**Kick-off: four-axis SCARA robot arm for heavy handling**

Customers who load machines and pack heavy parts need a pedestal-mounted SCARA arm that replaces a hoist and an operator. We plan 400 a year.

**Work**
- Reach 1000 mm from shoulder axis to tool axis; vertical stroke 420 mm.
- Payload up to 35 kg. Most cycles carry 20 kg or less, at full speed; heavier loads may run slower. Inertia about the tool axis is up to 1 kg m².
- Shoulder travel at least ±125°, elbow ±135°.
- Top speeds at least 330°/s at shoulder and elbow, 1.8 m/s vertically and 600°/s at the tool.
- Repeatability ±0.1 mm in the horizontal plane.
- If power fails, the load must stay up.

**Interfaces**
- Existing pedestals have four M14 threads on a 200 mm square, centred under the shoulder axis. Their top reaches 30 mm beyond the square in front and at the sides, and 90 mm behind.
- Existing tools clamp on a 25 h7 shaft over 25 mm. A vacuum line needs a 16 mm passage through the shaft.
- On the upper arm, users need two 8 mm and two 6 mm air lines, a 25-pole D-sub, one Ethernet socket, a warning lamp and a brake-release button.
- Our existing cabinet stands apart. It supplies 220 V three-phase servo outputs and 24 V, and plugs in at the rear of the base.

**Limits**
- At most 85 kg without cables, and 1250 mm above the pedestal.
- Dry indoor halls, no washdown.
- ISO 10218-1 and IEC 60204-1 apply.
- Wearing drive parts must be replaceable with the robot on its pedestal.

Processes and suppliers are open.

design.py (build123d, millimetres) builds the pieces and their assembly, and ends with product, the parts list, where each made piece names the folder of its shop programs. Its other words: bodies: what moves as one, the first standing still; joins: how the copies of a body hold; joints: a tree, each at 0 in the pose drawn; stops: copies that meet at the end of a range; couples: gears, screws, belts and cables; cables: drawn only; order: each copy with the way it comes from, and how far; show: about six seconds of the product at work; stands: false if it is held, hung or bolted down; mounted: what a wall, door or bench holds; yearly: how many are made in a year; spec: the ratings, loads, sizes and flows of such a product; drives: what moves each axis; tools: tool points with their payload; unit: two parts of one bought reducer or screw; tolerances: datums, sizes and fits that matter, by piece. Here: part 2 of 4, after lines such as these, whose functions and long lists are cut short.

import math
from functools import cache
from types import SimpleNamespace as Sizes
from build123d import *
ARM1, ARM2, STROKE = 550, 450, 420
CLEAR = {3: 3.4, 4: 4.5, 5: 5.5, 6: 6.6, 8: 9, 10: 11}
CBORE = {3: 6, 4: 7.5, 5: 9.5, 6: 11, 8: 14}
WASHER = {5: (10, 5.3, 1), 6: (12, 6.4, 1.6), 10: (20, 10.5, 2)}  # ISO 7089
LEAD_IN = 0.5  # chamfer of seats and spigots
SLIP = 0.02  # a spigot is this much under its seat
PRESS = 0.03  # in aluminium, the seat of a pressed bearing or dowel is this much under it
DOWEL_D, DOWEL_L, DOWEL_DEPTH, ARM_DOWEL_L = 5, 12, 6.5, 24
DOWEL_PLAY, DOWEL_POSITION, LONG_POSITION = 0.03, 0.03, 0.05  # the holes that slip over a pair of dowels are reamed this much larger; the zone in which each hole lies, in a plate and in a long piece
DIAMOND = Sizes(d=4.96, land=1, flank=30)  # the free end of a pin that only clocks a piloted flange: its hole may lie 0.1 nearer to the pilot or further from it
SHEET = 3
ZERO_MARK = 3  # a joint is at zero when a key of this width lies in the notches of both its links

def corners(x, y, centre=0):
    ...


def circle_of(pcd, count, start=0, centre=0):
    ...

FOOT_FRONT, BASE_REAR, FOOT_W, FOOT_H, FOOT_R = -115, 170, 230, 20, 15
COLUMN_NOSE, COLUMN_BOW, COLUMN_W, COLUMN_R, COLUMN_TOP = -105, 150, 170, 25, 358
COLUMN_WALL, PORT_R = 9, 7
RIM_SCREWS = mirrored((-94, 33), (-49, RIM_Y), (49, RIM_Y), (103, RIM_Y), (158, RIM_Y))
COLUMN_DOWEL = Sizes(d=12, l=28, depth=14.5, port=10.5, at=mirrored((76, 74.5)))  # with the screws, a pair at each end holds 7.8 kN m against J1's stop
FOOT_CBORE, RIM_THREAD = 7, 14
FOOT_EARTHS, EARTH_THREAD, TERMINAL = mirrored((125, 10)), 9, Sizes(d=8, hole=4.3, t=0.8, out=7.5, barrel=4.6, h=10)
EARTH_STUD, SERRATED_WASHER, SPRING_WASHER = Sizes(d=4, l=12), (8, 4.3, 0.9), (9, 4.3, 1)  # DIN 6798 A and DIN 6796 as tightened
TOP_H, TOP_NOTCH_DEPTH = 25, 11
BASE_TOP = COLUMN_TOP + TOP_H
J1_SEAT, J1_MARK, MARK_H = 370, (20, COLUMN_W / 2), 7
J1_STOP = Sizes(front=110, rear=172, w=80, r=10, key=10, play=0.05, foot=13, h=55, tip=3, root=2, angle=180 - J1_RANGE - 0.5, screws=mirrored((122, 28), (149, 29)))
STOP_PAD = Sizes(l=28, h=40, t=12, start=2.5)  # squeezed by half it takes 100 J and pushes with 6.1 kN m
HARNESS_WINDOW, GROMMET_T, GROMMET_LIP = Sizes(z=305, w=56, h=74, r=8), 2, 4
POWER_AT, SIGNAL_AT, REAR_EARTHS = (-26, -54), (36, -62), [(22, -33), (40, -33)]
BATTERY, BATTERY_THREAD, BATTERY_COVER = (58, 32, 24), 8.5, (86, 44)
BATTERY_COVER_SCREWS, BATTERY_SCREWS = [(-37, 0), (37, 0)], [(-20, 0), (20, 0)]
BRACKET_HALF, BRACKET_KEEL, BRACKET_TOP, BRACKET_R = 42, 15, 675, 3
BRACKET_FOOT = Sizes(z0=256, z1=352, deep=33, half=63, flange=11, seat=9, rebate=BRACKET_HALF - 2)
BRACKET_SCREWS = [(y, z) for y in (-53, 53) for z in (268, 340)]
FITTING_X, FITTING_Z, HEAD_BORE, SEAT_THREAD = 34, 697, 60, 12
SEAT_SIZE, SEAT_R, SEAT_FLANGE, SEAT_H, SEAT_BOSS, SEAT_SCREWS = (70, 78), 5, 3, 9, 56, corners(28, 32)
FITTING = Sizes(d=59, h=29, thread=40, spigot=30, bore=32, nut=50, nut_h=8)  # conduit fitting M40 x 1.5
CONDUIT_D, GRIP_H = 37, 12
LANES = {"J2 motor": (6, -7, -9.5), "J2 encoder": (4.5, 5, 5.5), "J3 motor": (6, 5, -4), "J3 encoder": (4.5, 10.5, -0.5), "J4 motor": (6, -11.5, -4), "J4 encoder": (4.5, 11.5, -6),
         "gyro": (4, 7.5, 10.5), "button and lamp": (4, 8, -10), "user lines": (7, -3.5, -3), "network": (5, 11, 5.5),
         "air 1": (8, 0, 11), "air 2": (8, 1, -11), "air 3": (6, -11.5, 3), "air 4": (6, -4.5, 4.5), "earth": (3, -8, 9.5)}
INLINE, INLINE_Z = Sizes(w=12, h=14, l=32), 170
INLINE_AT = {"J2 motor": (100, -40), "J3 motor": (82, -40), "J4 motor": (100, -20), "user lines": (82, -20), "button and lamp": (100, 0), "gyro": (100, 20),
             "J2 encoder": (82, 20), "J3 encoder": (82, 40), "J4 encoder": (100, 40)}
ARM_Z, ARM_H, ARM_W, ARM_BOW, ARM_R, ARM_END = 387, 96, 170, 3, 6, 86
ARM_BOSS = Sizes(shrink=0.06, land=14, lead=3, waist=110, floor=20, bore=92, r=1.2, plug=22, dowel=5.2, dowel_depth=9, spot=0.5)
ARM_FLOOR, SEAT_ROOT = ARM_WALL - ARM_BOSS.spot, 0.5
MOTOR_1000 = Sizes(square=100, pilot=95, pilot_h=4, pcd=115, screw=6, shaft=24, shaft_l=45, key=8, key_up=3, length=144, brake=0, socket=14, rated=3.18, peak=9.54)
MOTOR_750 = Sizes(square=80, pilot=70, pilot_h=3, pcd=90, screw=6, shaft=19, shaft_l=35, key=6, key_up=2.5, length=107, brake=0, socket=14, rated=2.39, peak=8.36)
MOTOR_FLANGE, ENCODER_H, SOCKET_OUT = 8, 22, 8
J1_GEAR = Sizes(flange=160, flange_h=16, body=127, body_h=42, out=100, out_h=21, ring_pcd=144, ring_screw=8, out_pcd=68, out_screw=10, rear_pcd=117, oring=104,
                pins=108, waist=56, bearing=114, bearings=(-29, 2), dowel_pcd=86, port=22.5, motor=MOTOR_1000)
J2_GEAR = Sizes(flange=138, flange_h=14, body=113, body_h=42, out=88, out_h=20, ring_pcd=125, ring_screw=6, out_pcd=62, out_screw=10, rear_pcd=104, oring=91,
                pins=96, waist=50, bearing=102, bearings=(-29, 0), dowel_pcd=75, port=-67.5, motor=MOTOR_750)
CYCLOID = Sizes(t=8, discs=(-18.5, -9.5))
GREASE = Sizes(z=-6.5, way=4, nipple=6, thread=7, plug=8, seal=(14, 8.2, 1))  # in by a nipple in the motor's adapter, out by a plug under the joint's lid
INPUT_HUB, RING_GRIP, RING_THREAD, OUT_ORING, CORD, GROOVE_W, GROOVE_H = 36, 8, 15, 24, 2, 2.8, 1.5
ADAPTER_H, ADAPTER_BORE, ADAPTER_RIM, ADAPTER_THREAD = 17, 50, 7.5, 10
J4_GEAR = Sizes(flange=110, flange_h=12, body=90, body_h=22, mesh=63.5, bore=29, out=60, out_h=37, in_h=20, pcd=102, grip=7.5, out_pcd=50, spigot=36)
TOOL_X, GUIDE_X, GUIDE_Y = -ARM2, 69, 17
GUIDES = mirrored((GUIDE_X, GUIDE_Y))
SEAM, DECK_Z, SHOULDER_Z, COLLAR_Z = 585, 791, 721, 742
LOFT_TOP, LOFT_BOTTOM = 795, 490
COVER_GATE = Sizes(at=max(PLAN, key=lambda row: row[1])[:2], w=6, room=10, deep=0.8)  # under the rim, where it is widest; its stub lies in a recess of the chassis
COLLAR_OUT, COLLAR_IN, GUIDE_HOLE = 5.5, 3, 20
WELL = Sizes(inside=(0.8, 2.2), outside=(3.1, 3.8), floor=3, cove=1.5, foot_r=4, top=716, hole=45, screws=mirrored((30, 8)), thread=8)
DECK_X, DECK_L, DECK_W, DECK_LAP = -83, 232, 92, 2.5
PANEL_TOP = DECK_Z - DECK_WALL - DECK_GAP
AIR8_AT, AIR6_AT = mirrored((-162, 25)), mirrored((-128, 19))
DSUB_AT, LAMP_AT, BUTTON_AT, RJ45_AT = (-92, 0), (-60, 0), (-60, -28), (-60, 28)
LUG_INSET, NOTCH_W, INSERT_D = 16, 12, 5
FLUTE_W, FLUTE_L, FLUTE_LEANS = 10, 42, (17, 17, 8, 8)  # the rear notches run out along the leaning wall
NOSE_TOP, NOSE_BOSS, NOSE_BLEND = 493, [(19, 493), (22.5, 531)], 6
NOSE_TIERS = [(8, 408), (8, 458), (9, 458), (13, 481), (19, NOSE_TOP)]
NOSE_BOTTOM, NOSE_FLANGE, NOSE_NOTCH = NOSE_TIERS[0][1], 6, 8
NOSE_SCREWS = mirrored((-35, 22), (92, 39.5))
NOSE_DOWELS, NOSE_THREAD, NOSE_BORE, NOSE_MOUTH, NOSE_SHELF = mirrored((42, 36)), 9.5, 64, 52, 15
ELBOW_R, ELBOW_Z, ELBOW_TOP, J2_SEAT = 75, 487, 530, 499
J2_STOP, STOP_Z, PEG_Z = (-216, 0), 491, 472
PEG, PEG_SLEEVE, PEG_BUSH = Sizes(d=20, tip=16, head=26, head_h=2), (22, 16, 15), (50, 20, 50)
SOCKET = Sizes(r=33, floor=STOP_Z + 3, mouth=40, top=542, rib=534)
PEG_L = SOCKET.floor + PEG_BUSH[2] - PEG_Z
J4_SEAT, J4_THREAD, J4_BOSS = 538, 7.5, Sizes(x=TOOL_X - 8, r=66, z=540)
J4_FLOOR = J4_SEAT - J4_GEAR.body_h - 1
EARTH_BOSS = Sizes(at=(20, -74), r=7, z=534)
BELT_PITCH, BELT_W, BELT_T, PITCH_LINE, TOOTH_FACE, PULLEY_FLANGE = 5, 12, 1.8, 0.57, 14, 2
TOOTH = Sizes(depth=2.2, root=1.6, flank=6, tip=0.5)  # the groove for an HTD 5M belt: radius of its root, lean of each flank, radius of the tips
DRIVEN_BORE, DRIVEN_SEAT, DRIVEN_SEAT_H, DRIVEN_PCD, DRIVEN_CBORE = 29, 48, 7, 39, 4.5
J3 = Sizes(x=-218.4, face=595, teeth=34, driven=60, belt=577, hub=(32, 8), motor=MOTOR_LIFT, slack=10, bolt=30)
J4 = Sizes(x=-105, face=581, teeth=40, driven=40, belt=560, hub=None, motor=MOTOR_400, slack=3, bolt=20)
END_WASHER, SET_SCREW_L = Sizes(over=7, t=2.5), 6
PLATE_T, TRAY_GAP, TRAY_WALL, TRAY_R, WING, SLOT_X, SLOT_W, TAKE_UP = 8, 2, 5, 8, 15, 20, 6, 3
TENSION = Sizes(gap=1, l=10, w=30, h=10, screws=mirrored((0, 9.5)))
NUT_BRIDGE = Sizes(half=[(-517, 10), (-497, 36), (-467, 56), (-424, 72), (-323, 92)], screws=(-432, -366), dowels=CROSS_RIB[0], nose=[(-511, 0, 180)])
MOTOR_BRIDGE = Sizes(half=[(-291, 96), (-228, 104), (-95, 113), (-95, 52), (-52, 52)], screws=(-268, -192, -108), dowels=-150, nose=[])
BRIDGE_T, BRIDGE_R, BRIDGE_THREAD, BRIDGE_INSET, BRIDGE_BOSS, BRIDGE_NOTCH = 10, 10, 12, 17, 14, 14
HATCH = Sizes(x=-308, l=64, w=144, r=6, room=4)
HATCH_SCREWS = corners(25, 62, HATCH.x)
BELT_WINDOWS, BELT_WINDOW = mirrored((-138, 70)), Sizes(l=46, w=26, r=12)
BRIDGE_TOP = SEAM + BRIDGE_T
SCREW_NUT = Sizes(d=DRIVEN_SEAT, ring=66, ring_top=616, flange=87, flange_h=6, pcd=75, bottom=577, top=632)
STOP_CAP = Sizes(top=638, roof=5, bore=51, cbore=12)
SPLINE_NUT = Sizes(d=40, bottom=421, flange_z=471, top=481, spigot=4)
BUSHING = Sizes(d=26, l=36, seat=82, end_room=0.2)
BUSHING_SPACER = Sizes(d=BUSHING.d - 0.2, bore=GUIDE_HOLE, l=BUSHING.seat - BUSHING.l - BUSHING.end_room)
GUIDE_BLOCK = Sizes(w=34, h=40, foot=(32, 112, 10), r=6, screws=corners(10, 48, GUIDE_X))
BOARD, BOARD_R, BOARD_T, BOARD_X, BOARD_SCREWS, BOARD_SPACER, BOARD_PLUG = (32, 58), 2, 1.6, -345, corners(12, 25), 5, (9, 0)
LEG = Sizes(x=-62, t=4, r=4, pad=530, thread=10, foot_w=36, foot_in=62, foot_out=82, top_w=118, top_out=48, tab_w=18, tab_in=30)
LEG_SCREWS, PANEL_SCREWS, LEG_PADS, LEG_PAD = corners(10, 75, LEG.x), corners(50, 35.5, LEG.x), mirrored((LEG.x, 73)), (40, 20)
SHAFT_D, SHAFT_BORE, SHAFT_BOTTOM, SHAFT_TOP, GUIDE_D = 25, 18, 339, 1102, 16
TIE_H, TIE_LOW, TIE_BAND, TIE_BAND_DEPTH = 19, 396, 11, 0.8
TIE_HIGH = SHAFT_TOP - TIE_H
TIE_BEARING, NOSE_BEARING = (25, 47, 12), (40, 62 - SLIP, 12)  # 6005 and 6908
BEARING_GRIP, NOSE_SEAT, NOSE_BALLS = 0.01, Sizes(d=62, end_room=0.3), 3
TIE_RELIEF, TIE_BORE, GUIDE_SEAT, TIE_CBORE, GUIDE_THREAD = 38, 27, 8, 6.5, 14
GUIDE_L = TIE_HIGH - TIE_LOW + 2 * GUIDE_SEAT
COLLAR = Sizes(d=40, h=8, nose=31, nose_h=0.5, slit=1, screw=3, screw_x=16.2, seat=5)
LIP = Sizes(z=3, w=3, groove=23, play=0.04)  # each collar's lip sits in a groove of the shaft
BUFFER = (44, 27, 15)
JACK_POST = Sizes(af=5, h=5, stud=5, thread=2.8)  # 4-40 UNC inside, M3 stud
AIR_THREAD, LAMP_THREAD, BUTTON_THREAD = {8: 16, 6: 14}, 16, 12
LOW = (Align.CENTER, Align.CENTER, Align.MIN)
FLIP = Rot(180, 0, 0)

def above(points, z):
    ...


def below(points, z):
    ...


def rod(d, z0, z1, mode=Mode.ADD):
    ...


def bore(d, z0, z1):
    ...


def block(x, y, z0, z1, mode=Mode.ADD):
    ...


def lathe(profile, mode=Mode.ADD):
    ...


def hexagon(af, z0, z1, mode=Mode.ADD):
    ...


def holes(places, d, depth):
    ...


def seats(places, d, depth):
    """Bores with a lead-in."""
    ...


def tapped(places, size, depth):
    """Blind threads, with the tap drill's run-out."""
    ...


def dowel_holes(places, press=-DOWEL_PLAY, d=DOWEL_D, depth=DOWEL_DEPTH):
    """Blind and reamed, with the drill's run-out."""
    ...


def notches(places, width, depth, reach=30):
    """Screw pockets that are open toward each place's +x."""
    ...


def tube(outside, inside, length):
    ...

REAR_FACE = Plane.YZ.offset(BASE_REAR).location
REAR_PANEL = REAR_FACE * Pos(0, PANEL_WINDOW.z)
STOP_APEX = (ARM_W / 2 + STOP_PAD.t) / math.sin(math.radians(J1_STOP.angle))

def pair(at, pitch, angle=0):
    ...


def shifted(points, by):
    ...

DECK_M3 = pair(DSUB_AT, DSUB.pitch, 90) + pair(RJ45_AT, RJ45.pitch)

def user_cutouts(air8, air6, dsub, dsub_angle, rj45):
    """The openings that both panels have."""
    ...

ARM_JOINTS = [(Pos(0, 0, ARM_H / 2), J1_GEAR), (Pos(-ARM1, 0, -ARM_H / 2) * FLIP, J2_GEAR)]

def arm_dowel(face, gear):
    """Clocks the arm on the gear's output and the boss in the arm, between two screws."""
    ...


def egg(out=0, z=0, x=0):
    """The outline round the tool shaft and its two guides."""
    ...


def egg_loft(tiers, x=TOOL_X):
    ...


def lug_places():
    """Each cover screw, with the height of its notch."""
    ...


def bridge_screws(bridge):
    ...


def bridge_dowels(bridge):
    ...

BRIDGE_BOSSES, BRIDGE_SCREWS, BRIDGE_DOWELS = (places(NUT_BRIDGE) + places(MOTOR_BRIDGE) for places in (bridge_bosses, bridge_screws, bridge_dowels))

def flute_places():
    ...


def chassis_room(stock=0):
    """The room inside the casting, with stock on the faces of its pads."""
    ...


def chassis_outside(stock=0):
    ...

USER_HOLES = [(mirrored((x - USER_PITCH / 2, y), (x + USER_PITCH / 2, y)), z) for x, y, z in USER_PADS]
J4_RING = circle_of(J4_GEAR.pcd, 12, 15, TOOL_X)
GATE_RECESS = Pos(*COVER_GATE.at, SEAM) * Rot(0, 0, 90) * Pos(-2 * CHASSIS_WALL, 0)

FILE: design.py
def make_chassis():
    gear, tool = J2_GEAR, (TOOL_X, 0)
    with BuildPart() as machined:
        block(1200, 300, STOP_Z - 10, SEAM + 10)
        seats(below([(0, 0)], ELBOW_Z), gear.flange + 1, J2_SEAT - ELBOW_Z)
        seats(below([(0, 0)], J2_SEAT), gear.body, 40)
        tapped(below(circle_of(gear.ring_pcd, 12, 15), J2_SEAT), gear.ring_screw, RING_THREAD)
        seats(above([J2_STOP], SOCKET.top), PEG_BUSH[0], SOCKET.top - SOCKET.floor)
        holes(below([J2_STOP], STOP_Z), SOCKET.mouth, SOCKET.floor - STOP_Z)
        for points, z in USER_HOLES:
            tapped(below(points, z), 4, 6)
        holes(below([(0, -ELBOW_R)], ELBOW_Z), ZERO_MARK, MARK_H)
        holes(below([tool], J4_SEAT), J4_GEAR.flange + 1, SEAM - J4_SEAT)
        seats(above([tool], J4_SEAT), J4_GEAR.body, J4_SEAT - J4_FLOOR)
        holes(above([tool], J4_SEAT), NOSE_BORE, J4_SEAT - NOSE_TOP)
        tapped(above(J4_RING, J4_SEAT), 4, J4_THREAD)
        holes(below(shifted(GUIDES, tool), NOSE_TOP), GUIDE_HOLE, J4_SEAT - NOSE_TOP)
        tapped(below(shifted(NOSE_SCREWS, tool), NOSE_TOP), 4, NOSE_THREAD)
        dowel_holes(below(shifted(NOSE_DOWELS, tool), NOSE_TOP))
        for x, y, angle, z in lug_places():
            notches([Pos(x, y, z) * Rot(0, 0, angle)], NOTCH_W, z - LOFT_BOTTOM)
        notches(flute_places(), FLUTE_W, FLUTE_L)
        holes(above([place[:2] for place in lug_places()], SEAM), CLEAR[4], 60)
        notches([GATE_RECESS], COVER_GATE.room, COVER_GATE.deep)
        tapped(above(BRIDGE_SCREWS, SEAM), 6, BRIDGE_THREAD)
        dowel_holes(above(BRIDGE_DOWELS, SEAM), PRESS)
        tapped(above(LEG_SCREWS, LEG.pad), 5, LEG.thread)
        tapped(above([EARTH_BOSS.at], EARTH_BOSS.z), 4, EARTH_THREAD)
    with BuildPart() as part:
        add(chassis_outside())
        add(chassis_room(), mode=Mode.SUBTRACT)
        add(machined.part, mode=Mode.INTERSECT)
    return part.part


def make_stop_peg():
    """Hangs by its head in the bush; z = 0 is its tip."""
    tip, shank, head, step, c = PEG.tip / 2, PEG.d / 2, PEG.head / 2, PEG_SLEEVE[2], LEAD_IN
    with BuildPart() as part:
        lathe([(0, 0), (tip - c, 0), (tip, c), (tip, step), (shank, step + shank - tip), (shank, PEG_L), (head, PEG_L), (head, PEG_L + PEG.head_h), (0, PEG_L + PEG.head_h)])
    return part.part


def make_nose_housing():
    """Holds the spline nut's bearing and the two lower linear bushings."""
    top, shelf = Pos(0, 0, NOSE_TOP), NOSE_BOTTOM + NOSE_SHELF
    with BuildPart() as part:
        add(egg_loft(NOSE_TIERS[:2], 0))
        add(egg_loft(NOSE_TIERS[2:], 0))
        seats([top], NOSE_SEAT.d, NOSE_TOP - shelf)
        holes([top], NOSE_MOUTH, NOSE_TOP - NOSE_BOTTOM)
        seats(above(GUIDES, NOSE_TOP), BUSHING.d, BUSHING.seat)
        holes(above(GUIDES, NOSE_TOP), GUIDE_HOLE, NOSE_TOP - NOSE_BOTTOM)
        holes(above(NOSE_SCREWS, NOSE_TOP), CLEAR[4], NOSE_FLANGE)
        holes(above(NOSE_SCREWS, NOSE_TOP - NOSE_FLANGE), NOSE_NOTCH, 40)
        dowel_holes(above(NOSE_DOWELS, NOSE_TOP), PRESS)
    return part.part


def make_bushing_spacer():
    with BuildPart() as part:
        rod(BUSHING_SPACER.d, 0, BUSHING_SPACER.l)
        bore(BUSHING_SPACER.bore, 0, BUSHING_SPACER.l)
    return part.part


def make_guide_block():
    """Holds the two upper linear bushings, which the nut bridge keeps in from below."""
    length, width, foot = GUIDE_BLOCK.foot
    with BuildPart() as part:
        with BuildSketch():
            with Locations((GUIDE_X, 0)):
                RectangleRounded(length, width, GUIDE_BLOCK.r)
        extrude(amount=foot)
        with BuildSketch():
            with Locations((GUIDE_X, 0)):
                SlotOverall(2 * GUIDE_Y + GUIDE_BLOCK.w, GUIDE_BLOCK.w, rotation=90)
        extrude(amount=GUIDE_BLOCK.h)
        seats(below(GUIDES, 0), BUSHING.d, BUSHING.l + BUSHING.end_room)
        holes(above(GUIDES, GUIDE_BLOCK.h), GUIDE_HOLE, GUIDE_BLOCK.h)
        holes(above(GUIDE_BLOCK.screws, foot), CLEAR[6], foot)
    return part.part


SLEEVE_H, SLEEVE_SPIGOT = J4_SEAT - J4_GEAR.out_h - SPLINE_NUT.top, 2.5


def make_spline_sleeve():
    r, spigot, seat, c, end = J4_GEAR.out / 2, (J4_GEAR.spigot - SLIP) / 2, SPLINE_NUT.d / 2, LEAD_IN, SLEEVE_H + SLEEVE_SPIGOT
    with BuildPart() as part:
        lathe([(seat + c, 0), (r, 0), (r, SLEEVE_H), (spigot, SLEEVE_H), (spigot, end - c), (spigot - c, end), (DRIVEN_BORE / 2, end),
               (DRIVEN_BORE / 2, SPLINE_NUT.spigot + 1), (seat, SPLINE_NUT.spigot + 1), (seat, c)])
        holes(above(circle_of(J4_GEAR.out_pcd, 6), SLEEVE_H), CLEAR[5], SLEEVE_H)
    return part.part


def tip_radius(teeth):
    return round(teeth * BELT_PITCH / math.pi / 2 - PITCH_LINE, 2)


def flange_radius(teeth):
    return round(tip_radius(teeth) + 3)


def groove_flank(teeth):
    """One side of the groove on +x: where its tip leaves the rim, both ends of its straight flank, and its root."""
    rim, lean = tip_radius(teeth), math.radians(TOOTH.flank)
    along, out = Vector(math.cos(lean), math.sin(lean)), Vector(-math.sin(lean), math.cos(lean))
    centre = Vector(rim - TOOTH.depth + TOOTH.root, 0)
    aside = centre + out * (TOOTH.root + TOOTH.tip)
    tip = aside + along * (math.sqrt((rim - TOOTH.tip) ** 2 - aside.dot(out) ** 2) - aside.dot(along))
    return tip.normalized() * rim, tip - out * TOOTH.tip, centre + out * TOOTH.root, Vector(rim - TOOTH.depth, 0)


def toothed_rim(teeth):
    """Teeth for an HTD 5M belt from z = 0, and a flange behind them."""
    land, high, low, root = groove_flank(teeth)
    with BuildSketch() as rim:
        with BuildLine():
            with BuildLine(mode=Mode.PRIVATE) as tooth:
                for side in (1, -1):
                    a, b, c = ((p.X, side * p.Y) for p in (land, high, low))
                    RadiusArc(a, b, side * TOOTH.tip)
                    Line(b, c)
                ThreePointArc(low, root, (low.X, -low.Y))
                RadiusArc(land, Vector(land.X, -land.Y).rotate(Axis.Z, 360 / teeth), -tip_radius(teeth))
            add([edge.rotate(Axis.Z, 360 * k / teeth) for k in range(teeth) for edge in tooth.edges()])
        make_face()
    extrude(rim.sketch, TOOTH_FACE)
    rod(2 * flange_radius(teeth), TOOTH_FACE, FLANGE_END)


FLANGE_END = TOOTH_FACE + PULLEY_FLANGE
TOOTHED_END, FLANGED_END = FLIP, Pos(0, 0, FLANGE_END)


def driven_screws(head_end):
    return [head_end * Pos(*p) for p in circle_of(DRIVEN_PCD, 4, 45)]


def make_ring_pulley(unit, seat_end, head_end):
    """Round the tool shaft, with its flange under the belt."""
    with BuildPart() as part:
        toothed_rim(unit.driven)
        bore(DRIVEN_BORE, 0, FLANGE_END)
        seats([seat_end], DRIVEN_SEAT, DRIVEN_SEAT_H)
        holes(driven_screws(head_end), CLEAR[4], FLANGE_END)
        holes(driven_screws(head_end), CBORE[4], DRIVEN_CBORE)
    return part.part


def make_driven_pulley():
    return make_ring_pulley(J4, FLANGED_END, TOOTHED_END)


def make_nut_pulley():
    return make_ring_pulley(J3, TOOTHED_END, FLANGED_END)


def keyway_top(motor):
    return motor.shaft / 2 + motor.key_up + 0.3


def keyed_bore(motor, z0, z1):
    bore(motor.shaft, z0, z1)
    with Locations((keyway_top(motor) / 2, 0)):
        block(keyway_top(motor), motor.key, z0, z1, Mode.SUBTRACT)


def set_screw_place(unit, out):
    """In the pulley's hub or, where it has none, between its teeth."""
    return Pos(0, out, FLANGE_END + unit.hub[1] / 2 if unit.hub else TOOTH_FACE / 2) * Rot(-90, 0, 0)


def set_screw_mouth(unit):
    return unit.hub[0] / 2 if unit.hub else tip_radius(unit.teeth)


def make_motor_pulley(unit):
    """A stock pulley, with a flange on each side of the belt."""
    end = FLANGE_END + (unit.hub[1] if unit.hub else 0)
    with BuildPart() as part:
        toothed_rim(unit.teeth)
        rod(2 * flange_radius(unit.teeth), -PULLEY_FLANGE, 0)
        if unit.hub:
            rod(unit.hub[0], FLANGE_END, end)
        keyed_bore(unit.motor, -PULLEY_FLANGE, end)
        seats([Pos(0, 0, -PULLEY_FLANGE) * FLIP, Pos(0, 0, end)], unit.motor.shaft, 1)
        holes([set_screw_place(unit, set_screw_mouth(unit))], 5, set_screw_mouth(unit))
    return part.part


def tray_size(unit):
    return unit.motor.square + 2 * (TRAY_GAP + TRAY_WALL)


def tray_outline(unit, longer=0, wider=0, r=TRAY_R):
    with BuildSketch() as outline:
        RectangleRounded(tray_size(unit) + longer, tray_size(unit) + wider, r)
    return outline.sketch


def tray_room(unit):
    return tray_outline(unit, -2 * TRAY_WALL, -2 * TRAY_WALL, TRAY_R - 1)


def tray_window(unit):
    return Pos(unit.x + (TAKE_UP - unit.slack) / 2, 0) * tray_outline(unit, unit.slack + TAKE_UP + 1, 1)


def slots(unit):
    return corners(SLOT_X, (tray_size(unit) + WING) / 2)


def make_motor_plate(unit):
    """A tray that hangs through the motor bridge and slides on it to tension the belt; its wings pass the motor's heat to the bridge. z = 0 lies on the bridge."""
    face = unit.face - BRIDGE_TOP
    with BuildPart() as part:
        extrude(tray_outline(unit, wider=2 * WING), PLATE_T)
        extrude(tray_outline(unit), face - PLATE_T)
        extrude(Pos(0, 0, face) * tray_room(unit), PLATE_T - face, mode=Mode.SUBTRACT)
        seats([Pos(0, 0, face)], unit.motor.pilot, PLATE_T)
        holes(above(circle_of(unit.motor.pcd, 4, 45), face), unit.motor.screw, PLATE_T)
        with BuildSketch():
            with Locations(*shifted(slots(unit), ((unit.slack - TAKE_UP) / 2, 0))):
                SlotCenterToCenter(unit.slack + TAKE_UP, SLOT_W)
        extrude(amount=PLATE_T, mode=Mode.SUBTRACT)
    return part.part


def make_lift_motor_plate():
    return make_motor_plate(J3)


def make_roll_motor_plate():
    return make_motor_plate(J4)


def tension_x(unit):
    return unit.x - tray_size(unit) / 2 - unit.slack - TENSION.gap - TENSION.l / 2


def tension_bolt_place(x):
    return Pos(x, 0, TENSION.h / 2) * Rot(0, -90, 0)


def make_tension_block():
    with BuildPart() as part:
        block(TENSION.l, TENSION.w, 0, TENSION.h)
        holes(above(TENSION.screws, TENSION.h), CLEAR[4], TENSION.h)
        holes([tension_bolt_place(-TENSION.l / 2)], 4, TENSION.l)
    return part.part


def bridge_outline(bridge):
    """Notched round the cover's lugs."""
    with BuildSketch() as outline:
        Polygon(*[(x, -y) for x, y in bridge.half], *bridge.half[::-1], align=None)
        fillet(outline.vertices(), BRIDGE_R)
        with Locations(*[Pos(x, y) * Rot(0, 0, angle) * Pos(BRIDGE_NOTCH, 0) for x, y, angle, notch in lug_places()[:4]]):
            SlotCenterToCenter(2 * BRIDGE_NOTCH, BRIDGE_NOTCH, mode=Mode.SUBTRACT)
    return outline.sketch


def nut_bridge_blank():
    with BuildSketch() as blank:
        add(bridge_outline(NUT_BRIDGE))
        with Locations(*shifted(GUIDES, (TOOL_X, 0))):
            Circle(GUIDE_HOLE / 2, mode=Mode.SUBTRACT)
    return blank.sketch


def motor_bridge_blank():
    """It has a window for each motor's tray, and one to each side through which the roll belt is led onto its motor's pulley."""
    windows = [tray_window(J3), tray_window(J4)]
    with BuildSketch() as blank:
        add(bridge_outline(MOTOR_BRIDGE))
        add(windows, mode=Mode.SUBTRACT)
        with Locations(*BELT_WINDOWS):
            RectangleRounded(BELT_WINDOW.l, BELT_WINDOW.w, BELT_WINDOW.r, mode=Mode.SUBTRACT)
    return blank.sketch


NUT_BRIDGE_THREADS = {5: circle_of(SCREW_NUT.pcd, 6, 30, TOOL_X), 3: shifted(BOARD_SCREWS, (BOARD_X, 0)), 6: HATCH_SCREWS[:2] + shifted(GUIDE_BLOCK.screws, (TOOL_X, 0))}
MOTOR_BRIDGE_THREADS = {5: [p for unit in (J3, J4) for p in shifted(slots(unit), (unit.x, 0))], 4: [p for unit in (J3, J4) for p in shifted(TENSION.screws, (tension_x(unit), 0))], 6: HATCH_SCREWS[2:]}


def bridge_holes(bridge, threads):
    seats(above(bridge_dowels(bridge), BRIDGE_T) + below(bridge_dowels(bridge), 0), DOWEL_D + DOWEL_PLAY, BRIDGE_T)
    holes(above(bridge_screws(bridge), BRIDGE_T), CLEAR[6], BRIDGE_T)
    for size, points in threads.items():
        holes(above(points, BRIDGE_T), size, BRIDGE_T)


def make_nut_bridge():
    """Carries the screw nut, and is small enough for either belt to pass round it. Two dowels put the nut in line with the roll gear."""
    with BuildPart() as part:
        extrude(nut_bridge_blank(), BRIDGE_T)
        seats([Pos(TOOL_X, 0, BRIDGE_T)], SCREW_NUT.ring, BRIDGE_T)
        bridge_holes(NUT_BRIDGE, NUT_BRIDGE_THREADS)
    return part.part


def make_motor_bridge():
    """Carries both spindle motors, and stays on the chassis when a belt is changed."""
    with BuildPart() as part:
        extrude(motor_bridge_blank(), BRIDGE_T)
        bridge_holes(MOTOR_BRIDGE, MOTOR_BRIDGE_THREADS)
    return part.part


def hatch_blank():
    """Notched round the gyro board, and round the lift's tension block with its bolt."""
    with BuildSketch() as blank:
        with Locations((HATCH.x, 0)):
            RectangleRounded(HATCH.l, HATCH.w, HATCH.r)
        for x, (length, width) in ((BOARD_X, BOARD), (tension_x(J3), (J3.bolt + HATCH.room, TENSION.w))):
            with Locations((x, 0)):
                RectangleRounded(length + 2 * HATCH.room, width + 2 * HATCH.room, HATCH.room, mode=Mode.SUBTRACT)
        with Locations(*HATCH_SCREWS):
            Circle(CLEAR[6] / 2, mode=Mode.SUBTRACT)
    return blank.sketch


def make_belt_hatch():
    """Passes the box's shear from one bridge to the other."""
    with BuildPart() as part:
        extrude(hatch_blank(), SHEET)
    return part.part


CAP_FOOT = BRIDGE_TOP + SCREW_NUT.flange_h
CAP_H, CAP_STEP = STOP_CAP.top - CAP_FOOT, SCREW_NUT.ring_top + 1 - CAP_FOOT


def make_stop_cap():
    """Stands still over the turning screw nut, and carries the buffer of the lift's lower stop."""
    with BuildPart() as part:
        rod(SCREW_NUT.flange, 0, CAP_H)
        seats([FLIP], SCREW_NUT.ring, CAP_STEP)
        bore(STOP_CAP.bore, 0, CAP_H - STOP_CAP.roof)
        bore(BUFFER[1], 0, CAP_H)
        holes(above(circle_of(SCREW_NUT.pcd, 6, 30), CAP_H), CLEAR[5], CAP_H)
        holes(above(circle_of(SCREW_NUT.pcd, 6, 30), CAP_H), CBORE[5], STOP_CAP.cbore)
        tapped(above(WELL.screws, CAP_H), 4, WELL.thread)
    return part.part


WELL_H = WELL.top - STOP_CAP.top
WELL_HOLES = [(WELL.hole, [(0, 0)]), (GUIDE_HOLE - 2, GUIDES), (CLEAR[4], WELL.screws)]


def well_body(inside=False):
    with BuildPart() as part:
        add(egg_loft(zip(WELL.inside, (WELL.floor, WELL_H)) if inside else zip(WELL.outside, (0, WELL_H)), 0))
        fillet(part.faces().sort_by(Axis.Z)[0].edges(), WELL.cove if inside else WELL.foot_r)
    return part.part


def make_well():
    """The upper tie plate dips into it. It stays on the stop cap when the cover is lifted."""
    with BuildPart() as part:
        add(well_body())
        add(well_body(inside=True), mode=Mode.SUBTRACT)
        for d, points in WELL_HOLES:
            holes(above(points, WELL.floor), d, WELL.floor)
    return part.part


def make_gyro_board():
    with BuildPart() as part:
        with BuildSketch():
            RectangleRounded(*BOARD, BOARD_R)
            with Locations(*BOARD_SCREWS):
                Circle(1.6, mode=Mode.SUBTRACT)
        extrude(amount=BOARD_T)
    return part.part


# The middle line of a panel leg (y, z): foot, leaning web, tabs
LEG_LINE = [(LEG.foot_out, LEG.pad + LEG.t / 2), (LEG.foot_in, LEG.pad + LEG.t / 2), (LEG.top_out - LEG.t / 2, PANEL_TOP - SHEET - LEG.t / 2), (LEG.tab_in, PANEL_TOP - SHEET - LEG.t / 2)]
LEG_SPREAD, LEG_SHOULDER, LEG_NOTCH, LEG_WINDOW = 545, 745, 768, Sizes(z=705, w=40, h=70, r=12)


def leg_web():
    """The web's outline, x along the arm and y up its slope from the foot's corner; it runs on past both bends."""
    (y0, z0), (y1, z1) = LEG_LINE[1:3]
    up = lambda z: (z - z0) * math.hypot(y1 - y0, z1 - z0) / (z1 - z0)
    half = [(LEG.foot_w / 2, -40), (LEG.foot_w / 2, up(LEG_SPREAD)), (LEG.top_w / 2, up(LEG_SHOULDER)), (LEG.top_w / 2, up(z1) + 40),
            (LEG.top_w / 2 - LEG.tab_w, up(z1) + 40), (LEG.top_w / 2 - LEG.tab_w, up(LEG_NOTCH))]
    with BuildSketch() as web:
        Polygon(*half, *[(-x, y) for x, y in half[::-1]], align=None)
        fillet([v for v in web.vertices() if abs(v.Y - up(LEG_NOTCH)) < 0.01], 4)
        with Locations((0, up(LEG_WINDOW.z))):
            RectangleRounded(LEG_WINDOW.w, LEG_WINDOW.h, LEG_WINDOW.r, mode=Mode.SUBTRACT)
    return web.sketch


def make_panel_leg():
    (y0, z0), (y1, z1) = LEG_LINE[1:3]
    with BuildPart() as part:
        with BuildSketch(Plane.YZ):
            with BuildLine():
                FilletPolyline(*LEG_LINE, radius=LEG.r + LEG.t / 2)
            trace(line_width=LEG.t)
        extrude(amount=LEG.top_w / 2 + 1, both=True)
        extrude(Plane((0, y0, z0), (1, 0, 0), (0, z0 - z1, y1 - y0)) * leg_web(), 40, both=True, mode=Mode.INTERSECT)
        holes(above([(x - LEG.x, y) for x, y in LEG_SCREWS if y > 0], LEG.pad + LEG.t), CLEAR[5], LEG.t)
        holes(above([(x - LEG.x, y) for x, y in PANEL_SCREWS if y > 0], PANEL_TOP - SHEET), 4, LEG.t)
    return part.part


def user_panel_blank():
    with BuildSketch() as blank:
        with Locations((DECK_X, 0)):
            SlotOverall(DECK_L + 2 * DECK_LAP, DECK_W + 2 * DECK_LAP)
        add(user_cutouts(AIR8_AT, AIR6_AT, DSUB_AT, 90, RJ45_AT), mode=Mode.SUBTRACT)
        for at, thread in (((0, 0), FITTING.thread), (LAMP_AT, LAMP_THREAD), (BUTTON_AT, BUTTON_THREAD)):
            with Locations(at):
                Circle(thread / 2 + 0.25, mode=Mode.SUBTRACT)
        with Locations(*PANEL_SCREWS):
            Circle(CLEAR[4] / 2, mode=Mode.SUBTRACT)
    return blank.sketch


def make_user_panel():
    with BuildPart() as part:
        extrude(user_panel_blank(), SHEET)
        holes(above(DECK_M3, SHEET), 3, SHEET)
    return part.part


# ======== Shaft group
def make_tie_plate():
    """z = 0 faces the arm."""
    land = (TIE_H - TIE_BAND) / 2
    with BuildPart() as part:
        extrude(egg(), land)
        extrude(egg(-TIE_BAND_DEPTH, land), TIE_BAND)
        extrude(egg(0, TIE_H - land), land)
        seats([FLIP], TIE_BEARING[1] - PRESS, TIE_BEARING[2])
        holes([FLIP], TIE_RELIEF, TIE_BEARING[2] + 1)
        holes([FLIP], TIE_BORE, TIE_H)
        seats(below(GUIDES, 0), GUIDE_D, GUIDE_SEAT)
        holes(above(GUIDES, TIE_H), CLEAR[6], TIE_H)
        holes(above(GUIDES, TIE_H), CBORE[6], TIE_CBORE)
    return part.part


def make_guide_shaft():
    with BuildPart() as part:
        rod(GUIDE_D, 0, GUIDE_L)
        chamfer(part.edges().filter_by(GeomType.CIRCLE), LEAD_IN)
        tapped([FLIP, Pos(0, 0, GUIDE_L)], 6, GUIDE_THREAD)
    return part.part


COLLAR_SCREW = Pos(COLLAR.screw_x, COLLAR.seat, COLLAR.nose_h + COLLAR.h / 2) * Rot(-90, 0, 0)
COLLAR_THREAD = Rot(0, 0, 180) * COLLAR_SCREW * Pos(0, 0, -COLLAR.seat - COLLAR.slit / 2)
COLLAR_SEATS = [Pos(0, 0, TIE_LOW), Pos(0, 0, TIE_HIGH) * FLIP, Pos(0, 0, TIE_LOW - TIE_H - COLLAR.nose_h) * FLIP]


def make_collar():
    """One half of a split collar. Its lip bears the thrust, 55 kN for the pair, and the screws only close it. Its nose, at z = 0, bears on a bearing's inner ring; the third pair is the tool's shoulder."""
    high, r, lip = COLLAR.nose_h + COLLAR.h, SHAFT_D / 2, LIP.groove / 2 + LIP.play
    with BuildPart() as part:
        lathe([(r, 0), (COLLAR.nose / 2, 0), (COLLAR.nose / 2, COLLAR.nose_h), (COLLAR.d / 2, COLLAR.nose_h), (COLLAR.d / 2, high), (r + LEAD_IN, high), (r, high - LEAD_IN),
               (r, LIP.z + LIP.w), (lip, LIP.z + LIP.w), (lip, LIP.z), (r, LIP.z)])
        split(bisect_by=Plane.XZ.offset(-COLLAR.slit / 2), keep=Keep.BOTTOM)
        notches([COLLAR_SCREW * FLIP], CBORE[COLLAR.screw], COLLAR.d / 2)
        holes([COLLAR_SCREW], CLEAR[COLLAR.screw], COLLAR.seat)
        holes([COLLAR_THREAD], COLLAR.screw, COLLAR.d / 2)
    return part.part


# ======== Bought units
def motor_frame(motor):
    """The length of the housing, without brake and encoder."""
    return motor.length - ENCODER_H - motor.brake


def motor_bearing_places(motor):
    return [Pos(0, 0, -12), Pos(0, 0, 2 - motor_frame(motor))]


def motor_socket(motor, encoder):
    """The mouth of the power or encoder socket, which faces the rear."""
    return Pos(motor.square / 2 + SOCKET_OUT, -motor.socket if encoder else motor.socket, -motor.length if encoder else -motor_frame(motor))


def socket(motor, encoder):
    with Locations(motor_socket(motor, encoder)):
        with Locations((-3, 0)):
            block(2 * SOCKET_OUT + 6, 16, 4, 18)
        rod(13, 0, 4)


def motor_case(motor, z0, z1):
    with BuildSketch(Plane.XY.offset(z0)) as case:
        RectangleRounded(motor.square, motor.square, 4)
        with GridLocations(*[motor.pcd / math.sqrt(2) - 2 * motor.screw + 40] * 2, 2, 2):
            RectangleRounded(40, 40, motor.screw, mode=Mode.SUBTRACT)
    extrude(case.sketch, z1 - z0)


def make_motor_housing(motor):
    frame = motor_frame(motor)
    with BuildPart() as part:
        with BuildSketch():
            RectangleRounded(motor.square, motor.square, 4)
        extrude(amount=-MOTOR_FLANGE)
        motor_case(motor, -frame, -MOTOR_FLANGE)
        rod(motor.pilot - SLIP, 0, motor.pilot_h)
        socket(motor, False)
        holes(above(circle_of(motor.pcd, 4, 45), 0), CLEAR[motor.screw], MOTOR_FLANGE)
        bore(motor.shaft + 2, -frame, motor.pilot_h)
        bore(motor.shaft + 20, 2 - frame, -2)
        bore(0.8 * motor.square, 14 - frame, -14)
    return part.part


def make_motor_stator(motor):
    return tube(0.8 * motor.square, motor.square / 2 + 1, motor_frame(motor) - 28)


def make_motor_bearing(motor):
    return tube(motor.shaft + 20, motor.shaft + 1.04, 10)

def make_motor_rotor(motor):
    frame, shaft = motor_frame(motor), motor.shaft - SLIP
    with BuildPart() as part:
        rod(shaft, 0, motor.shaft_l)
        chamfer(part.edges().sort_by(Axis.Z)[-1], LEAD_IN)
        rod(motor.shaft + 1, 2 - frame, 0)
        rod(motor.shaft + 5, 12.05 - frame, -12.05)
        rod(motor.square / 2, 18 - frame, -18)
        rod(8, 8 - motor.length, 2 - frame)
        with BuildSketch(Plane.YZ.offset(motor.shaft / 2 - 2)):
            with Locations((0, motor.shaft_l / 2 + 3)):
                SlotOverall(motor.shaft_l - 10, motor.key - SLIP, rotation=90)
        extrude(amount=2 + motor.key_up)
        holes([Pos(0, 0, motor.shaft_l)], motor.screw, 14)
    return part.part


def make_motor_encoder(motor):
    with BuildPart() as part:
        rod(motor.square - 4, -motor.length, ENCODER_H - motor.length)
        fillet(part.edges().sort_by(Axis.Z)[0], 3)
        socket(motor, True)
        bore(9, 7 - motor.length, ENCODER_H - motor.length)
    return part.part


def make_motor_brake(motor):
    with BuildPart() as part:
        motor_case(motor, ENCODER_H - motor.length, -motor_frame(motor))
        bore(9, -motor.length, 0)
    return part.part


def vee(r, z, size):
    return [(r - size, z), (r, z - size), (r + size, z), (r, z + size)]


def make_crossed_rollers(r, z, size):
    """The row of rollers as one ring"""
    with BuildPart() as part:
        lathe(vee(r, z, size))
    return part.part


def fixed_ring(gear):
    """An arm gear's case. z = 0 is its seat, and the output faces +z."""
    rod(gear.flange, 0, gear.flange_h)
    rod(gear.body - SLIP, -gear.body_h, 0)
    bore(gear.out + 0.4, -gear.body_h, gear.flange_h)
    bore(gear.out + 12, gear.flange_h - 5, gear.flange_h)
    ring = above(circle_of(gear.ring_pcd, 12, 15), gear.flange_h)
    holes(ring, CLEAR[gear.ring_screw], gear.flange_h)
    holes(ring, CBORE[gear.ring_screw], gear.flange_h - RING_GRIP)
    holes(below(circle_of(gear.rear_pcd, 4), -gear.body_h), 5, 12)


def output_flange(gear):
    """Its middle hole lets a key reach the motor shaft's screw, and lets the grease out through the plug in the arm."""
    r, groove = (gear.out - SLIP) / 2, (OUT_ORING + CORD) / 2
    lathe([(7, 4 - gear.body_h), (r, 4 - gear.body_h), (r, gear.out_h - LEAD_IN), (r - LEAD_IN, gear.out_h), (7, gear.out_h)])
    lathe([(groove + s * GROOVE_W / 2, gear.out_h - h) for s, h in ((-1, 0), (1, 0), (1, GROOVE_H), (-1, GROOVE_H))], Mode.SUBTRACT)
    holes(above(circle_of(gear.out_pcd, 8), gear.out_h), gear.out_screw, 15)
    seats(above(circle_of(gear.dowel_pcd, 1, -22.5), gear.out_h), DOWEL_D, DOWEL_DEPTH)


def shaft_end(gear):
    return gear.motor.shaft_l - gear.body_h - ADAPTER_H


def make_gear_input(gear):
    """The pinion on the motor's shaft."""
    with BuildPart() as part:
        rod(INPUT_HUB, 5 - gear.body_h, shaft_end(gear) + 5)
        keyed_bore(gear.motor, -gear.body_h, shaft_end(gear))
        seats([Pos(0, 0, 5 - gear.body_h) * FLIP], gear.motor.shaft, 1)
        bore(CLEAR[6], -gear.body_h, 0)
    return part.part


def make_cycloid_case(gear):
    with BuildPart() as part:
        fixed_ring(gear)
        bore(gear.pins, *gear.bearings)
        for z in gear.bearings:
            bore(gear.bearing, z, z + CYCLOID.t)
    return part.part


def make_cycloid_carrier(gear):
    low, high = CYCLOID.discs[0] - 0.5, CYCLOID.discs[1] + CYCLOID.t + 0.5
    with BuildPart() as part:
        output_flange(gear)
        lathe([(gear.waist / 2, low), (gear.out, low), (gear.out, high), (gear.waist / 2, high)], Mode.SUBTRACT)
        bore(INPUT_HUB + 2, -gear.body_h, shaft_end(gear) + 6)
    return part.part


def make_cycloid_disc(gear):
    """Its lobes, cranks and orbit aren't drawn"""
    return tube(gear.pins - 0.4, gear.waist + 0.4, CYCLOID.t)


def make_main_bearing(gear):
    return tube(gear.bearing, gear.out + 0.04, CYCLOID.t)


def make_lip_seal(gear):
    return tube(gear.out + 12, gear.out + 0.04, 5)


J4_RACE, J4_INPUT_BEARING = (38.1, -11, 2.5), Sizes(d=60, z=4, h=7)


def make_roll_flexspline():
    """The hollow gear's case with its fixed flexspline. z = 0 is its seat, and the output faces -z."""
    gear, bearing = J4_GEAR, J4_INPUT_BEARING
    r, flange, mesh, race, mouth = (gear.body - SLIP) / 2, gear.flange / 2, gear.mesh / 2, J4_RACE[0] + 0.1, DRIVEN_SEAT / 2 + 0.5
    with BuildPart() as part:
        lathe([(race, -gear.body_h), (r - LEAD_IN, -gear.body_h), (r, LEAD_IN - gear.body_h), (r, 0), (flange, 0), (flange, gear.flange_h), (mouth, gear.flange_h), (mouth, bearing.z + bearing.h),
               (bearing.d / 2, bearing.z + bearing.h), (bearing.d / 2, bearing.z), (mesh - 0.75, bearing.z), (mesh - 0.75, -18), (mesh, -18), (mesh, 1), (race, 1)])
        lathe(vee(*J4_RACE), Mode.SUBTRACT)
        holes(above(circle_of(gear.pcd, 12, 15), gear.flange_h), CLEAR[4], gear.flange_h)
        holes(above(circle_of(gear.pcd, 12, 15), gear.flange_h), CBORE[4], gear.flange_h - gear.grip)
    return part.part


def make_roll_circular_spline():
    gear = J4_GEAR
    race, mesh = J4_RACE[0] - 0.1, gear.mesh / 2 + 0.2
    with BuildPart() as part:
        lathe([(gear.spigot / 2, -gear.out_h), (gear.out / 2, -gear.out_h), (gear.out / 2, -gear.body_h), (race, -gear.body_h), (race, 0), (mesh, 0), (mesh, -19), (18.05, -19), (18.05, -28),
               (gear.bore / 2, -28), (gear.bore / 2, 3 - gear.out_h), (gear.spigot / 2, 3 - gear.out_h)])
        lathe(vee(*J4_RACE[:2], J4_RACE[2] + 0.03), Mode.SUBTRACT)
        holes(below(circle_of(gear.out_pcd, 6), -gear.out_h), 5, 12)
    return part.part


def make_roll_wave_generator():
    gear = J4_GEAR
    hub, cam, top = (DRIVEN_SEAT - SLIP) / 2, gear.mesh / 2 - 0.95, gear.in_h
    with BuildPart() as part:
        lathe([(gear.bore / 2, -27.95), (18, -27.95), (18, -17), (cam, -17), (cam, -6), (hub, -6), (hub, top - LEAD_IN), (hub - LEAD_IN, top), (gear.bore / 2, top)])
        holes(above(circle_of(DRIVEN_PCD, 4, 45), top), 4, 9)
    return part.part


def make_tool_shaft():
    """Ball screw spline shaft, with a groove for each collar. Its tool end is 25 h7, with a flat and a conical seat."""
    with BuildPart() as part:
        rod(SHAFT_D, 0, SHAFT_TOP - SHAFT_BOTTOM)
        chamfer(part.edges().filter_by(GeomType.CIRCLE), LEAD_IN)
        bore(SHAFT_BORE, 0, SHAFT_TOP - SHAFT_BOTTOM)
        for seat in COLLAR_SEATS:
            middle, half = (seat * Pos(0, 0, LIP.z + LIP.w / 2)).position.Z - SHAFT_BOTTOM, (LIP.w + LIP.play) / 2
            lathe([(LIP.groove / 2, middle - half), (SHAFT_D, middle - half), (SHAFT_D, middle + half), (LIP.groove / 2, middle + half)], Mode.SUBTRACT)
        with Locations((-SHAFT_D / 2, 0)):
            block(2, 12, 8, 20, Mode.SUBTRACT)
        with Locations(Pos(0, -SHAFT_D / 2, 20) * Rot(-90, 0, 0)):
            Cone(2, 0, 2, align=LOW, mode=Mode.SUBTRACT)
    return part.part


NUT_RACE = (28, 604, 3)


def make_screw_nut():
    nut = SCREW_NUT
    with BuildPart() as part:
        rod(nut.d - SLIP, nut.bottom, nut.top)
        chamfer(part.edges().sort_by(Axis.Z)[0], LEAD_IN)
        rod(2 * NUT_RACE[0] - 0.2, SEAM + 2, nut.ring_top)
        lathe(vee(*NUT_RACE[:2], NUT_RACE[2] + 0.03), Mode.SUBTRACT)
        bore(SHAFT_D + 0.06, nut.bottom, nut.top)
        holes(below(circle_of(DRIVEN_PCD, 4, 45), nut.bottom), 4, 9)
    return part.part


def make_screw_nut_ring():
    nut = SCREW_NUT
    with BuildPart() as part:
        rod(nut.ring - SLIP, SEAM + 1, nut.ring_top)
        rod(nut.flange, BRIDGE_TOP, CAP_FOOT)
        bore(2 * NUT_RACE[0] + 0.2, SEAM, nut.ring_top)
        lathe(vee(*NUT_RACE), Mode.SUBTRACT)
        holes(above(circle_of(nut.pcd, 6, 30), CAP_FOOT), CLEAR[5], nut.flange_h)
    return part.part


def make_spline_nut():
    nut = SPLINE_NUT
    with BuildPart() as part:
        rod(nut.d + BEARING_GRIP, nut.bottom, nut.flange_z)
        chamfer(part.edges().sort_by(Axis.Z)[0], LEAD_IN)
        rod(J4_GEAR.out, nut.flange_z, nut.top)
        rod(nut.d - SLIP, nut.top, nut.top + nut.spigot)
        bore(SHAFT_D + 0.06, nut.bottom, nut.top + nut.spigot)
        holes(above(circle_of(J4_GEAR.out_pcd, 6), nut.top), CLEAR[5], nut.top - nut.flange_z)
    return part.part


def make_bearing_ring(sizes, outer, balls=0):
    """The balls that keep a floating outer ring in place are drawn as one ridge on the inner ring"""
    inside, outside, width = sizes
    race = round(inside + 0.32 * (outside - inside))
    with BuildPart() as part:
        add(tube(outside, race + 0.1, width) if outer else tube(race, inside, width))
        if balls:
            lathe(vee(race / 2, width / 2, balls + (0.05 if outer else 0)), Mode.SUBTRACT if outer else Mode.ADD)
    return part.part


def make_end_washer(motor):
    return tube(motor.shaft + END_WASHER.over, CLEAR[motor.screw], END_WASHER.t)


def make_stop_pad():
    with BuildPart() as part:
        block(STOP_PAD.l, STOP_PAD.t, 0, STOP_PAD.h)
    return part.part


def make_grease_nipple():
    """Angled, with its head toward +x."""
    with BuildPart() as part:
        block(9, 9, 0, 11)
        rod(GREASE.nipple, -5.5, 0)
        with Locations(Pos(0, 0, 6.5) * Rot(0, 90, 0)):
            rod(4.5, 0, 10)
            with Locations((0, 0, 11)):
                Sphere(3.25)
    return part.part


def make_belt(unit):
    """Round the driven pulley at the origin and the motor's pulley; its teeth aren't drawn"""
    span = unit.x - TOOL_X
    with BuildPart() as part:
        with BuildSketch():
            for more, mode in ((BELT_T, Mode.ADD), (0, Mode.SUBTRACT)):
                big, small = tip_radius(unit.driven) + more, tip_radius(unit.teeth) + more
                cos = (big - small) / span
                sin = math.sqrt(1 - cos**2)
                with BuildLine():
                    a = ThreePointArc((big * cos, big * sin), (-big, 0), (big * cos, -big * sin))
                    b = ThreePointArc((span + small * cos, -small * sin), (span + small, 0), (span + small * cos, small * sin))
                    Line(a @ 1, b @ 0)
                    Line(b @ 1, a @ 0)
                make_face(mode=mode)
        extrude(amount=BELT_W / 2, both=True)
    return part.part


def make_oring(inside):
    with BuildPart() as part:
        Torus((inside + CORD) / 2, CORD / 2)
    return part.part


def make_conduit_fitting():
    with BuildPart() as part:
        rod(FITTING.d, 0, FITTING.h)
        fillet(part.edges().sort_by(Axis.Z)[-1], 4)
        chamfer(part.edges().sort_by(Axis.Z)[0], 1.5)
        rod(FITTING.thread, -FITTING.spigot, 0)
        bore(FITTING.bore, -FITTING.spigot, FITTING.h)
        bore(CONDUIT_D + 0.5, 8, FITTING.h)
    return part.part


def make_grommet():
    """Lines the column's harness window, with its lip inside."""
    window = HARNESS_WINDOW
    with BuildPart() as part:
        for out, z0, z1, mode in ((0, -COLUMN_WALL, 0, Mode.ADD), (GROMMET_LIP, -COLUMN_WALL - GROMMET_T, -COLUMN_WALL, Mode.ADD), (-GROMMET_T, -COLUMN_WALL - GROMMET_T, 0, Mode.SUBTRACT)):
            with BuildSketch(Plane.XY.offset(z0)):
                RectangleRounded(window.w + 2 * out, window.h + 2 * out, window.r + out)
            extrude(amount=z1 - z0, mode=mode)
    return part.part


def make_cable_grip():
    """The fitting's pierced insert, which holds every cable."""
    with BuildPart() as part:
        rod(FITTING.bore, -GRIP_H / 2, GRIP_H / 2)
        for d, out, y in LANES.values():
            holes([Pos(out, y, GRIP_H / 2)], d, GRIP_H)
    return part.part


def make_nut(thread, af, high):
    with BuildPart() as part:
        hexagon(af, 0, high)
        bore(thread, 0, high)
    return part.part


def make_air_union(tube_d):
    thread = AIR_THREAD[tube_d]
    with BuildPart() as part:
        hexagon(thread + 3, 0, 5)
        rod(thread, -18, 0)
        rod(tube_d + 6, 5, 8 if tube_d == 8 else 11)
        rod(tube_d + 2, -21, 12 if tube_d == 6 else 9)
        rod(tube_d + 5, *((9, 10.5) if tube_d == 8 else (12, 13.5)))
        bore(tube_d, -21, 14)
    return part.part


def make_lamp():
    with BuildPart() as part:
        rod(25, 0, 18)
        fillet(part.edges().sort_by(Axis.Z)[-1], 12)
        rod(30, 0, 5)
        rod(LAMP_THREAD, -20, 0)
    return part.part


def make_button():
    with BuildPart() as part:
        rod(15, 0, 4)
        rod(10, 4, 7)
        rod(BUTTON_THREAD, -18, 0)
    return part.part


def make_data_socket(kind):
    """A D-sub or RJ45 socket on a flange with two screws."""
    (long, wide), out = kind.cut, 6
    with BuildPart() as part:
        with BuildSketch():
            RectangleRounded(kind.pitch + 7, wide + 2, 1.5)
        extrude(amount=1)
        with BuildSketch(Plane.XY.offset(-14)):
            RectangleRounded(long - 2, wide - 2, 2)
        extrude(amount=14 + out)
        block(long - 5, wide - 5, 1, out, Mode.SUBTRACT)
        holes(above(pair((0, 0), kind.pitch), 1), CLEAR[3], 1)
    return part.part


def make_jack_post():
    with BuildPart() as part:
        hexagon(JACK_POST.af, 0, JACK_POST.h)
        rod(3, -JACK_POST.stud, 0)
        bore(JACK_POST.thread, 1, JACK_POST.h)
    return part.part


def make_round_socket(kind):
    with BuildPart() as part:
        with BuildSketch():
            RectangleRounded(kind.flange, kind.flange, 4)
        extrude(amount=3)
        rod(kind.cut - 1, -16, 20)
        bore(kind.cut - 5, 6, 20)
        with Locations((0, kind.cut / 2 - 3)):
            block(3, 3, 6, 19)
        holes(above(corners(kind.pitch / 2, kind.pitch / 2), 3), CLEAR[kind.screw], 3)
    return part.part


def make_inline_plug():
    """A keyed plug, latched in its socket."""
    with BuildPart() as part:
        block(INLINE.h - 2, INLINE.w, 0, INLINE.l * 0.6)
        block(INLINE.h - 4, INLINE.w - 2, 0, INLINE.l)
        with Locations((INLINE.h / 2 - 1, 0)):
            block(2, 4, INLINE.l * 0.4, INLINE.l * 0.8)
    return part.part


def make_battery():
    with BuildPart() as part:
        block(*BATTERY[:2], -BATTERY[2], 0)
        fillet(part.edges().filter_by(Axis.X).group_by(Axis.Z)[0], 7)
        holes(above(BATTERY_SCREWS, 0), 3, BATTERY_THREAD)
    return part.part


def make_ring_terminal():
    with BuildPart() as part:
        with BuildSketch():
            Circle(TERMINAL.d / 2)
            with Locations((TERMINAL.out / 2, 0)):
                SlotCenterToCenter(TERMINAL.out, TERMINAL.barrel)
            Circle(TERMINAL.hole / 2, mode=Mode.SUBTRACT)
        extrude(amount=TERMINAL.t)
        with Locations((TERMINAL.out, 0)):
            rod(TERMINAL.barrel, TERMINAL.t, TERMINAL.h)
    return part.part


def make_earth_stud():
    """Self-clinching; z = 0 is the panel's outer face."""
    with BuildPart() as part:
        rod(EARTH_STUD.d, 0, EARTH_STUD.l)
        chamfer(part.edges().sort_by(Axis.Z)[-1], 0.45)
    return part.part


def make_dowel(d, length):
    with BuildPart() as part:
        rod(d, 0, length)
        chamfer(part.edges().filter_by(GeomType.CIRCLE), d / 10)
    return part.part


def make_diamond_pin():
    """Its two lands lie toward +y and -y."""
    slope = math.tan(math.radians(DIAMOND.flank))
    narrow = DIAMOND.land / 2 + slope * math.sqrt(DIAMOND.d**2 - DIAMOND.land**2) / 2
    with BuildPart() as part:
        add(make_dowel(DOWEL_D, ARM_DOWEL_L))
        with BuildSketch() as tip:
            Circle(DIAMOND.d / 2)
            Polygon((narrow, 0), (0, narrow / slope), (-narrow, 0), (0, -narrow / slope), mode=Mode.INTERSECT)
        with BuildSketch(Plane.XY.offset(ARM_DOWEL_L)) as relief:
            Circle(DOWEL_D)
            add(tip.sketch, mode=Mode.SUBTRACT)
        extrude(relief.sketch, -DOWEL_DEPTH, mode=Mode.SUBTRACT)
    return part.part


def make_insert():
    with BuildPart() as part:
        rod(INSERT_D, -8, 0)
        bore(4, -8, 0)
    return part.part


@cache
def make_screw(name):
    kind, size = name.rsplit(" M", 1)
    d, length = map(int, size.split("x"))
    with BuildPart() as part:
        if kind == "Screw":
            head, high = {3: 5.5, 4: 7, 5: 8.5, 6: 10, 8: 13, 10: 16}[d], d
            lathe([(0, 0), (head / 2, 0), (head / 2, 0.9 * d), (head / 2 - 0.1 * d, d), (0, d)])
        elif kind == "Button screw":
            head, high = 1.9 * d, 0.55 * d
            lathe([(0, 0), (head / 2, 0), (head / 2, 0.15 * high), (0.4 * head, 0.6 * high), (0.22 * head, high), (0, high)])
        elif kind == "Hex bolt":
            hexagon(7, 0, 2.8)
        else:
            high = 0
        lathe([(0, 0), (d / 2, 0), (d / 2, 0.1 * d - length), (0.4 * d, -length), (0, -length)])
        if kind != "Hex bolt":
            hexagon((0.8 if kind == "Screw" else 0.55) * d, high - 0.45 * d, high, Mode.SUBTRACT)
    return part.part


# ======== Where things stand
ARM = Pos(0, 0, ARM_Z + ARM_H / 2)
ELBOW = Pos(-ARM1, 0)
TOOL = ELBOW * Pos(TOOL_X, 0)
J1_AT = Pos(0, 0, J1_SEAT)
J2_AT = ELBOW * Pos(0, 0, J2_SEAT) * FLIP
ROLL_AT = TOOL * Pos(0, 0, J4_SEAT)
NOSE_BEARING_AT = TOOL * Pos(0, 0, NOSE_BOTTOM + NOSE_SHELF + NOSE_SEAT.end_room)
REAR = REAR_PANEL * Pos(0, 0, SHEET)
DECK = ELBOW * Pos(0, 0, PANEL_TOP)
SEAT_AT = Pos(FITTING_X, 0, BRACKET_TOP)
BOARD_AT = ELBOW * Pos(BOARD_X, 0, BRIDGE_TOP + BOARD_SPACER)
TIES = [TOOL * Pos(0, 0, TIE_LOW) * FLIP, TOOL * Pos(0, 0, TIE_HIGH)]
COLLARS = [TOOL * seat * Rot(0, 0, turn) for seat in COLLAR_SEATS for turn in (0, 180)]
DRIVEN_PULLEY, NUT_PULLEY = (TOOL * Pos(0, 0, unit.belt + TOOTH_FACE / 2) * FLIP for unit in (J4, J3))
LIFT_PULLEY = ELBOW * Pos(J3.x, 0, J3.belt + TOOTH_FACE / 2) * FLIP
ROLL_PULLEY = ELBOW * Pos(J4.x, 0, J4.belt - TOOTH_FACE / 2)
WELL_AT = TOOL * Pos(0, 0, STOP_CAP.top)
STOP_AT = Pos(0, 0, BASE_TOP - J1_STOP.key)
STOP_PADS = [STOP_AT * Pos(STOP_APEX, 0, J1_STOP.h - STOP_PAD.h) * Rot(0, 0, side * J1_STOP.angle) * Pos(STOP_PAD.start + STOP_PAD.l / 2, side * STOP_PAD.t / 2) for side in (1, -1)]
ARM_FLOORS = [ARM * face * Pos(0, 0, ARM_FLOOR - ARM_H) for face, gear in ARM_JOINTS]
PEG_AT = ELBOW * Pos(*J2_STOP, PEG_Z)
INLINES = {**{name: Pos(x, y, INLINE_Z) for name, (x, y) in INLINE_AT.items()},
           "user socket": ELBOW * Pos(-32, 0, 727) * Rot(0, -90, 0), "button": ELBOW * Pos(-22, -26, 728) * FLIP}
LUG_AT = [ELBOW * Pos(x, y, SEAM) * Rot(0, 0, angle) for x, y, angle, z in lug_places()]


def on(place, points, z=0):
    return [place * p for p in above(points, z)]


def under(place, points, z=0):
    return [place * p for p in below(points, z)]


def slide(unit):
    return ELBOW * Pos(unit.x, 0, BRIDGE_TOP)


def tension(unit):
    return ELBOW * Pos(tension_x(unit), 0, BRIDGE_TOP)


def adapter(place, gear):
    return place * Pos(0, 0, -gear.body_h)


DOWELS_AT = [p * Pos(0, 0, -DOWEL_L / 2) for p in on(TOOL, NOSE_DOWELS, NOSE_TOP) + on(ELBOW, BRIDGE_DOWELS, SEAM)]
ARM_DOWELS_AT = [ARM * arm_dowel(*joint) * Pos(0, 0, DOWEL_L / 2 - ARM_DOWEL_L) for joint in ARM_JOINTS]
COLUMN_DOWELS_AT = [p for z in (FOOT_H, COLUMN_TOP) for p in above(COLUMN_DOWEL.at, z - COLUMN_DOWEL.l / 2)]
MOTORS = {"J1": (adapter(J1_AT, J1_GEAR) * Pos(0, 0, -ADAPTER_H), MOTOR_1000), "J2": (adapter(J2_AT, J2_GEAR) * Pos(0, 0, -ADAPTER_H), MOTOR_750),
          "J3": (ELBOW * Pos(J3.x, 0, J3.face) * FLIP, J3.motor), "J4": (ELBOW * Pos(J4.x, 0, J4.face) * FLIP, J4.motor)}
J1_MOTOR, J2_MOTOR, J3_MOTOR, J4_MOTOR = (place for place, motor in MOTORS.values())
# Each earth conductor has a point of its own on bare metal (IEC 60204-1, 13.1.1): two studs on the rear panel, and screws in the foot, the chassis and the foot again.
# On each lie a serrated washer that bites the metal, the tinned terminal, and a spring washer that keeps the preload.
EARTH_POINTS = [REAR_PANEL * Pos(*REAR_EARTHS[0]) * FLIP * Rot(0, 0, 180), REAR_PANEL * Pos(*REAR_EARTHS[1]) * FLIP, Pos(*FOOT_EARTHS[1], FOOT_H),
                ELBOW * Pos(*EARTH_BOSS.at, EARTH_BOSS.z), Pos(*FOOT_EARTHS[0], FOOT_H) * Rot(0, 0, 180)]
TERMINALS = [point * Pos(0, 0, SERRATED_WASHER[2]) for point in EARTH_POINTS]
EARTH_HEADS = [terminal * Pos(0, 0, TERMINAL.t + SPRING_WASHER[2]) for terminal in TERMINALS]


def shaft_tip(joint, past=0):
    place, motor = MOTORS[joint]
    return place * Pos(0, 0, motor.shaft_l + past)


def motor_screws(joint):
    place, motor = MOTORS[joint]
    return under(place, circle_of(motor.pcd, 4, 45), -MOTOR_FLANGE)


# Each set of screws: the screw, the body that carries it, and its places. Cap screws are class 12.9 with a bright zinc flake coat; all in metal are set with threadlocker, but the earth screws, which have lock washers.
SCREWS = {
    "foot": ("Screw M6x25", "base", below(RIM_SCREWS, FOOT_CBORE)),
    "top plate": ("Screw M6x25", "base", above(RIM_SCREWS, BASE_TOP - TOP_NOTCH_DEPTH)),
    "J1 ring": ("Screw M8x20", "base", on(J1_AT, circle_of(J1_GEAR.ring_pcd, 12, 15), RING_GRIP)),
    "J1 adapter": ("Screw M5x25", "base", under(J1_MOTOR, circle_of(J1_GEAR.rear_pcd, 4))),
    "J1 motor": ("Screw M6x16", "base", motor_screws("J1")),
    "J1 shaft": ("Screw M6x16", "J1 rotor", [J1_AT * Pos(0, 0, shaft_end(J1_GEAR) + 5)]),
    "J1 output": ("Screw M10x45", "inner arm", on(ARM_FLOORS[0], circle_of(J1_GEAR.out_pcd, 8), ARM_BOSS.floor + WASHER[10][2])),
    "J1 stop": ("Screw M10x25", "base", below(J1_STOP.screws, COLUMN_TOP)),
    "J1 grease": ("Screw M8x10", "inner arm", [ARM_FLOORS[0] * Pos(0, 0, GREASE.seal[2])]),
    "bracket": ("Screw M6x20", "base", on(REAR_FACE, BRACKET_SCREWS, BRACKET_FOOT.seat + WASHER[6][2])),
    "seat": ("Button screw M4x10", "base", on(SEAT_AT, SEAT_SCREWS, SEAT_FLANGE)),
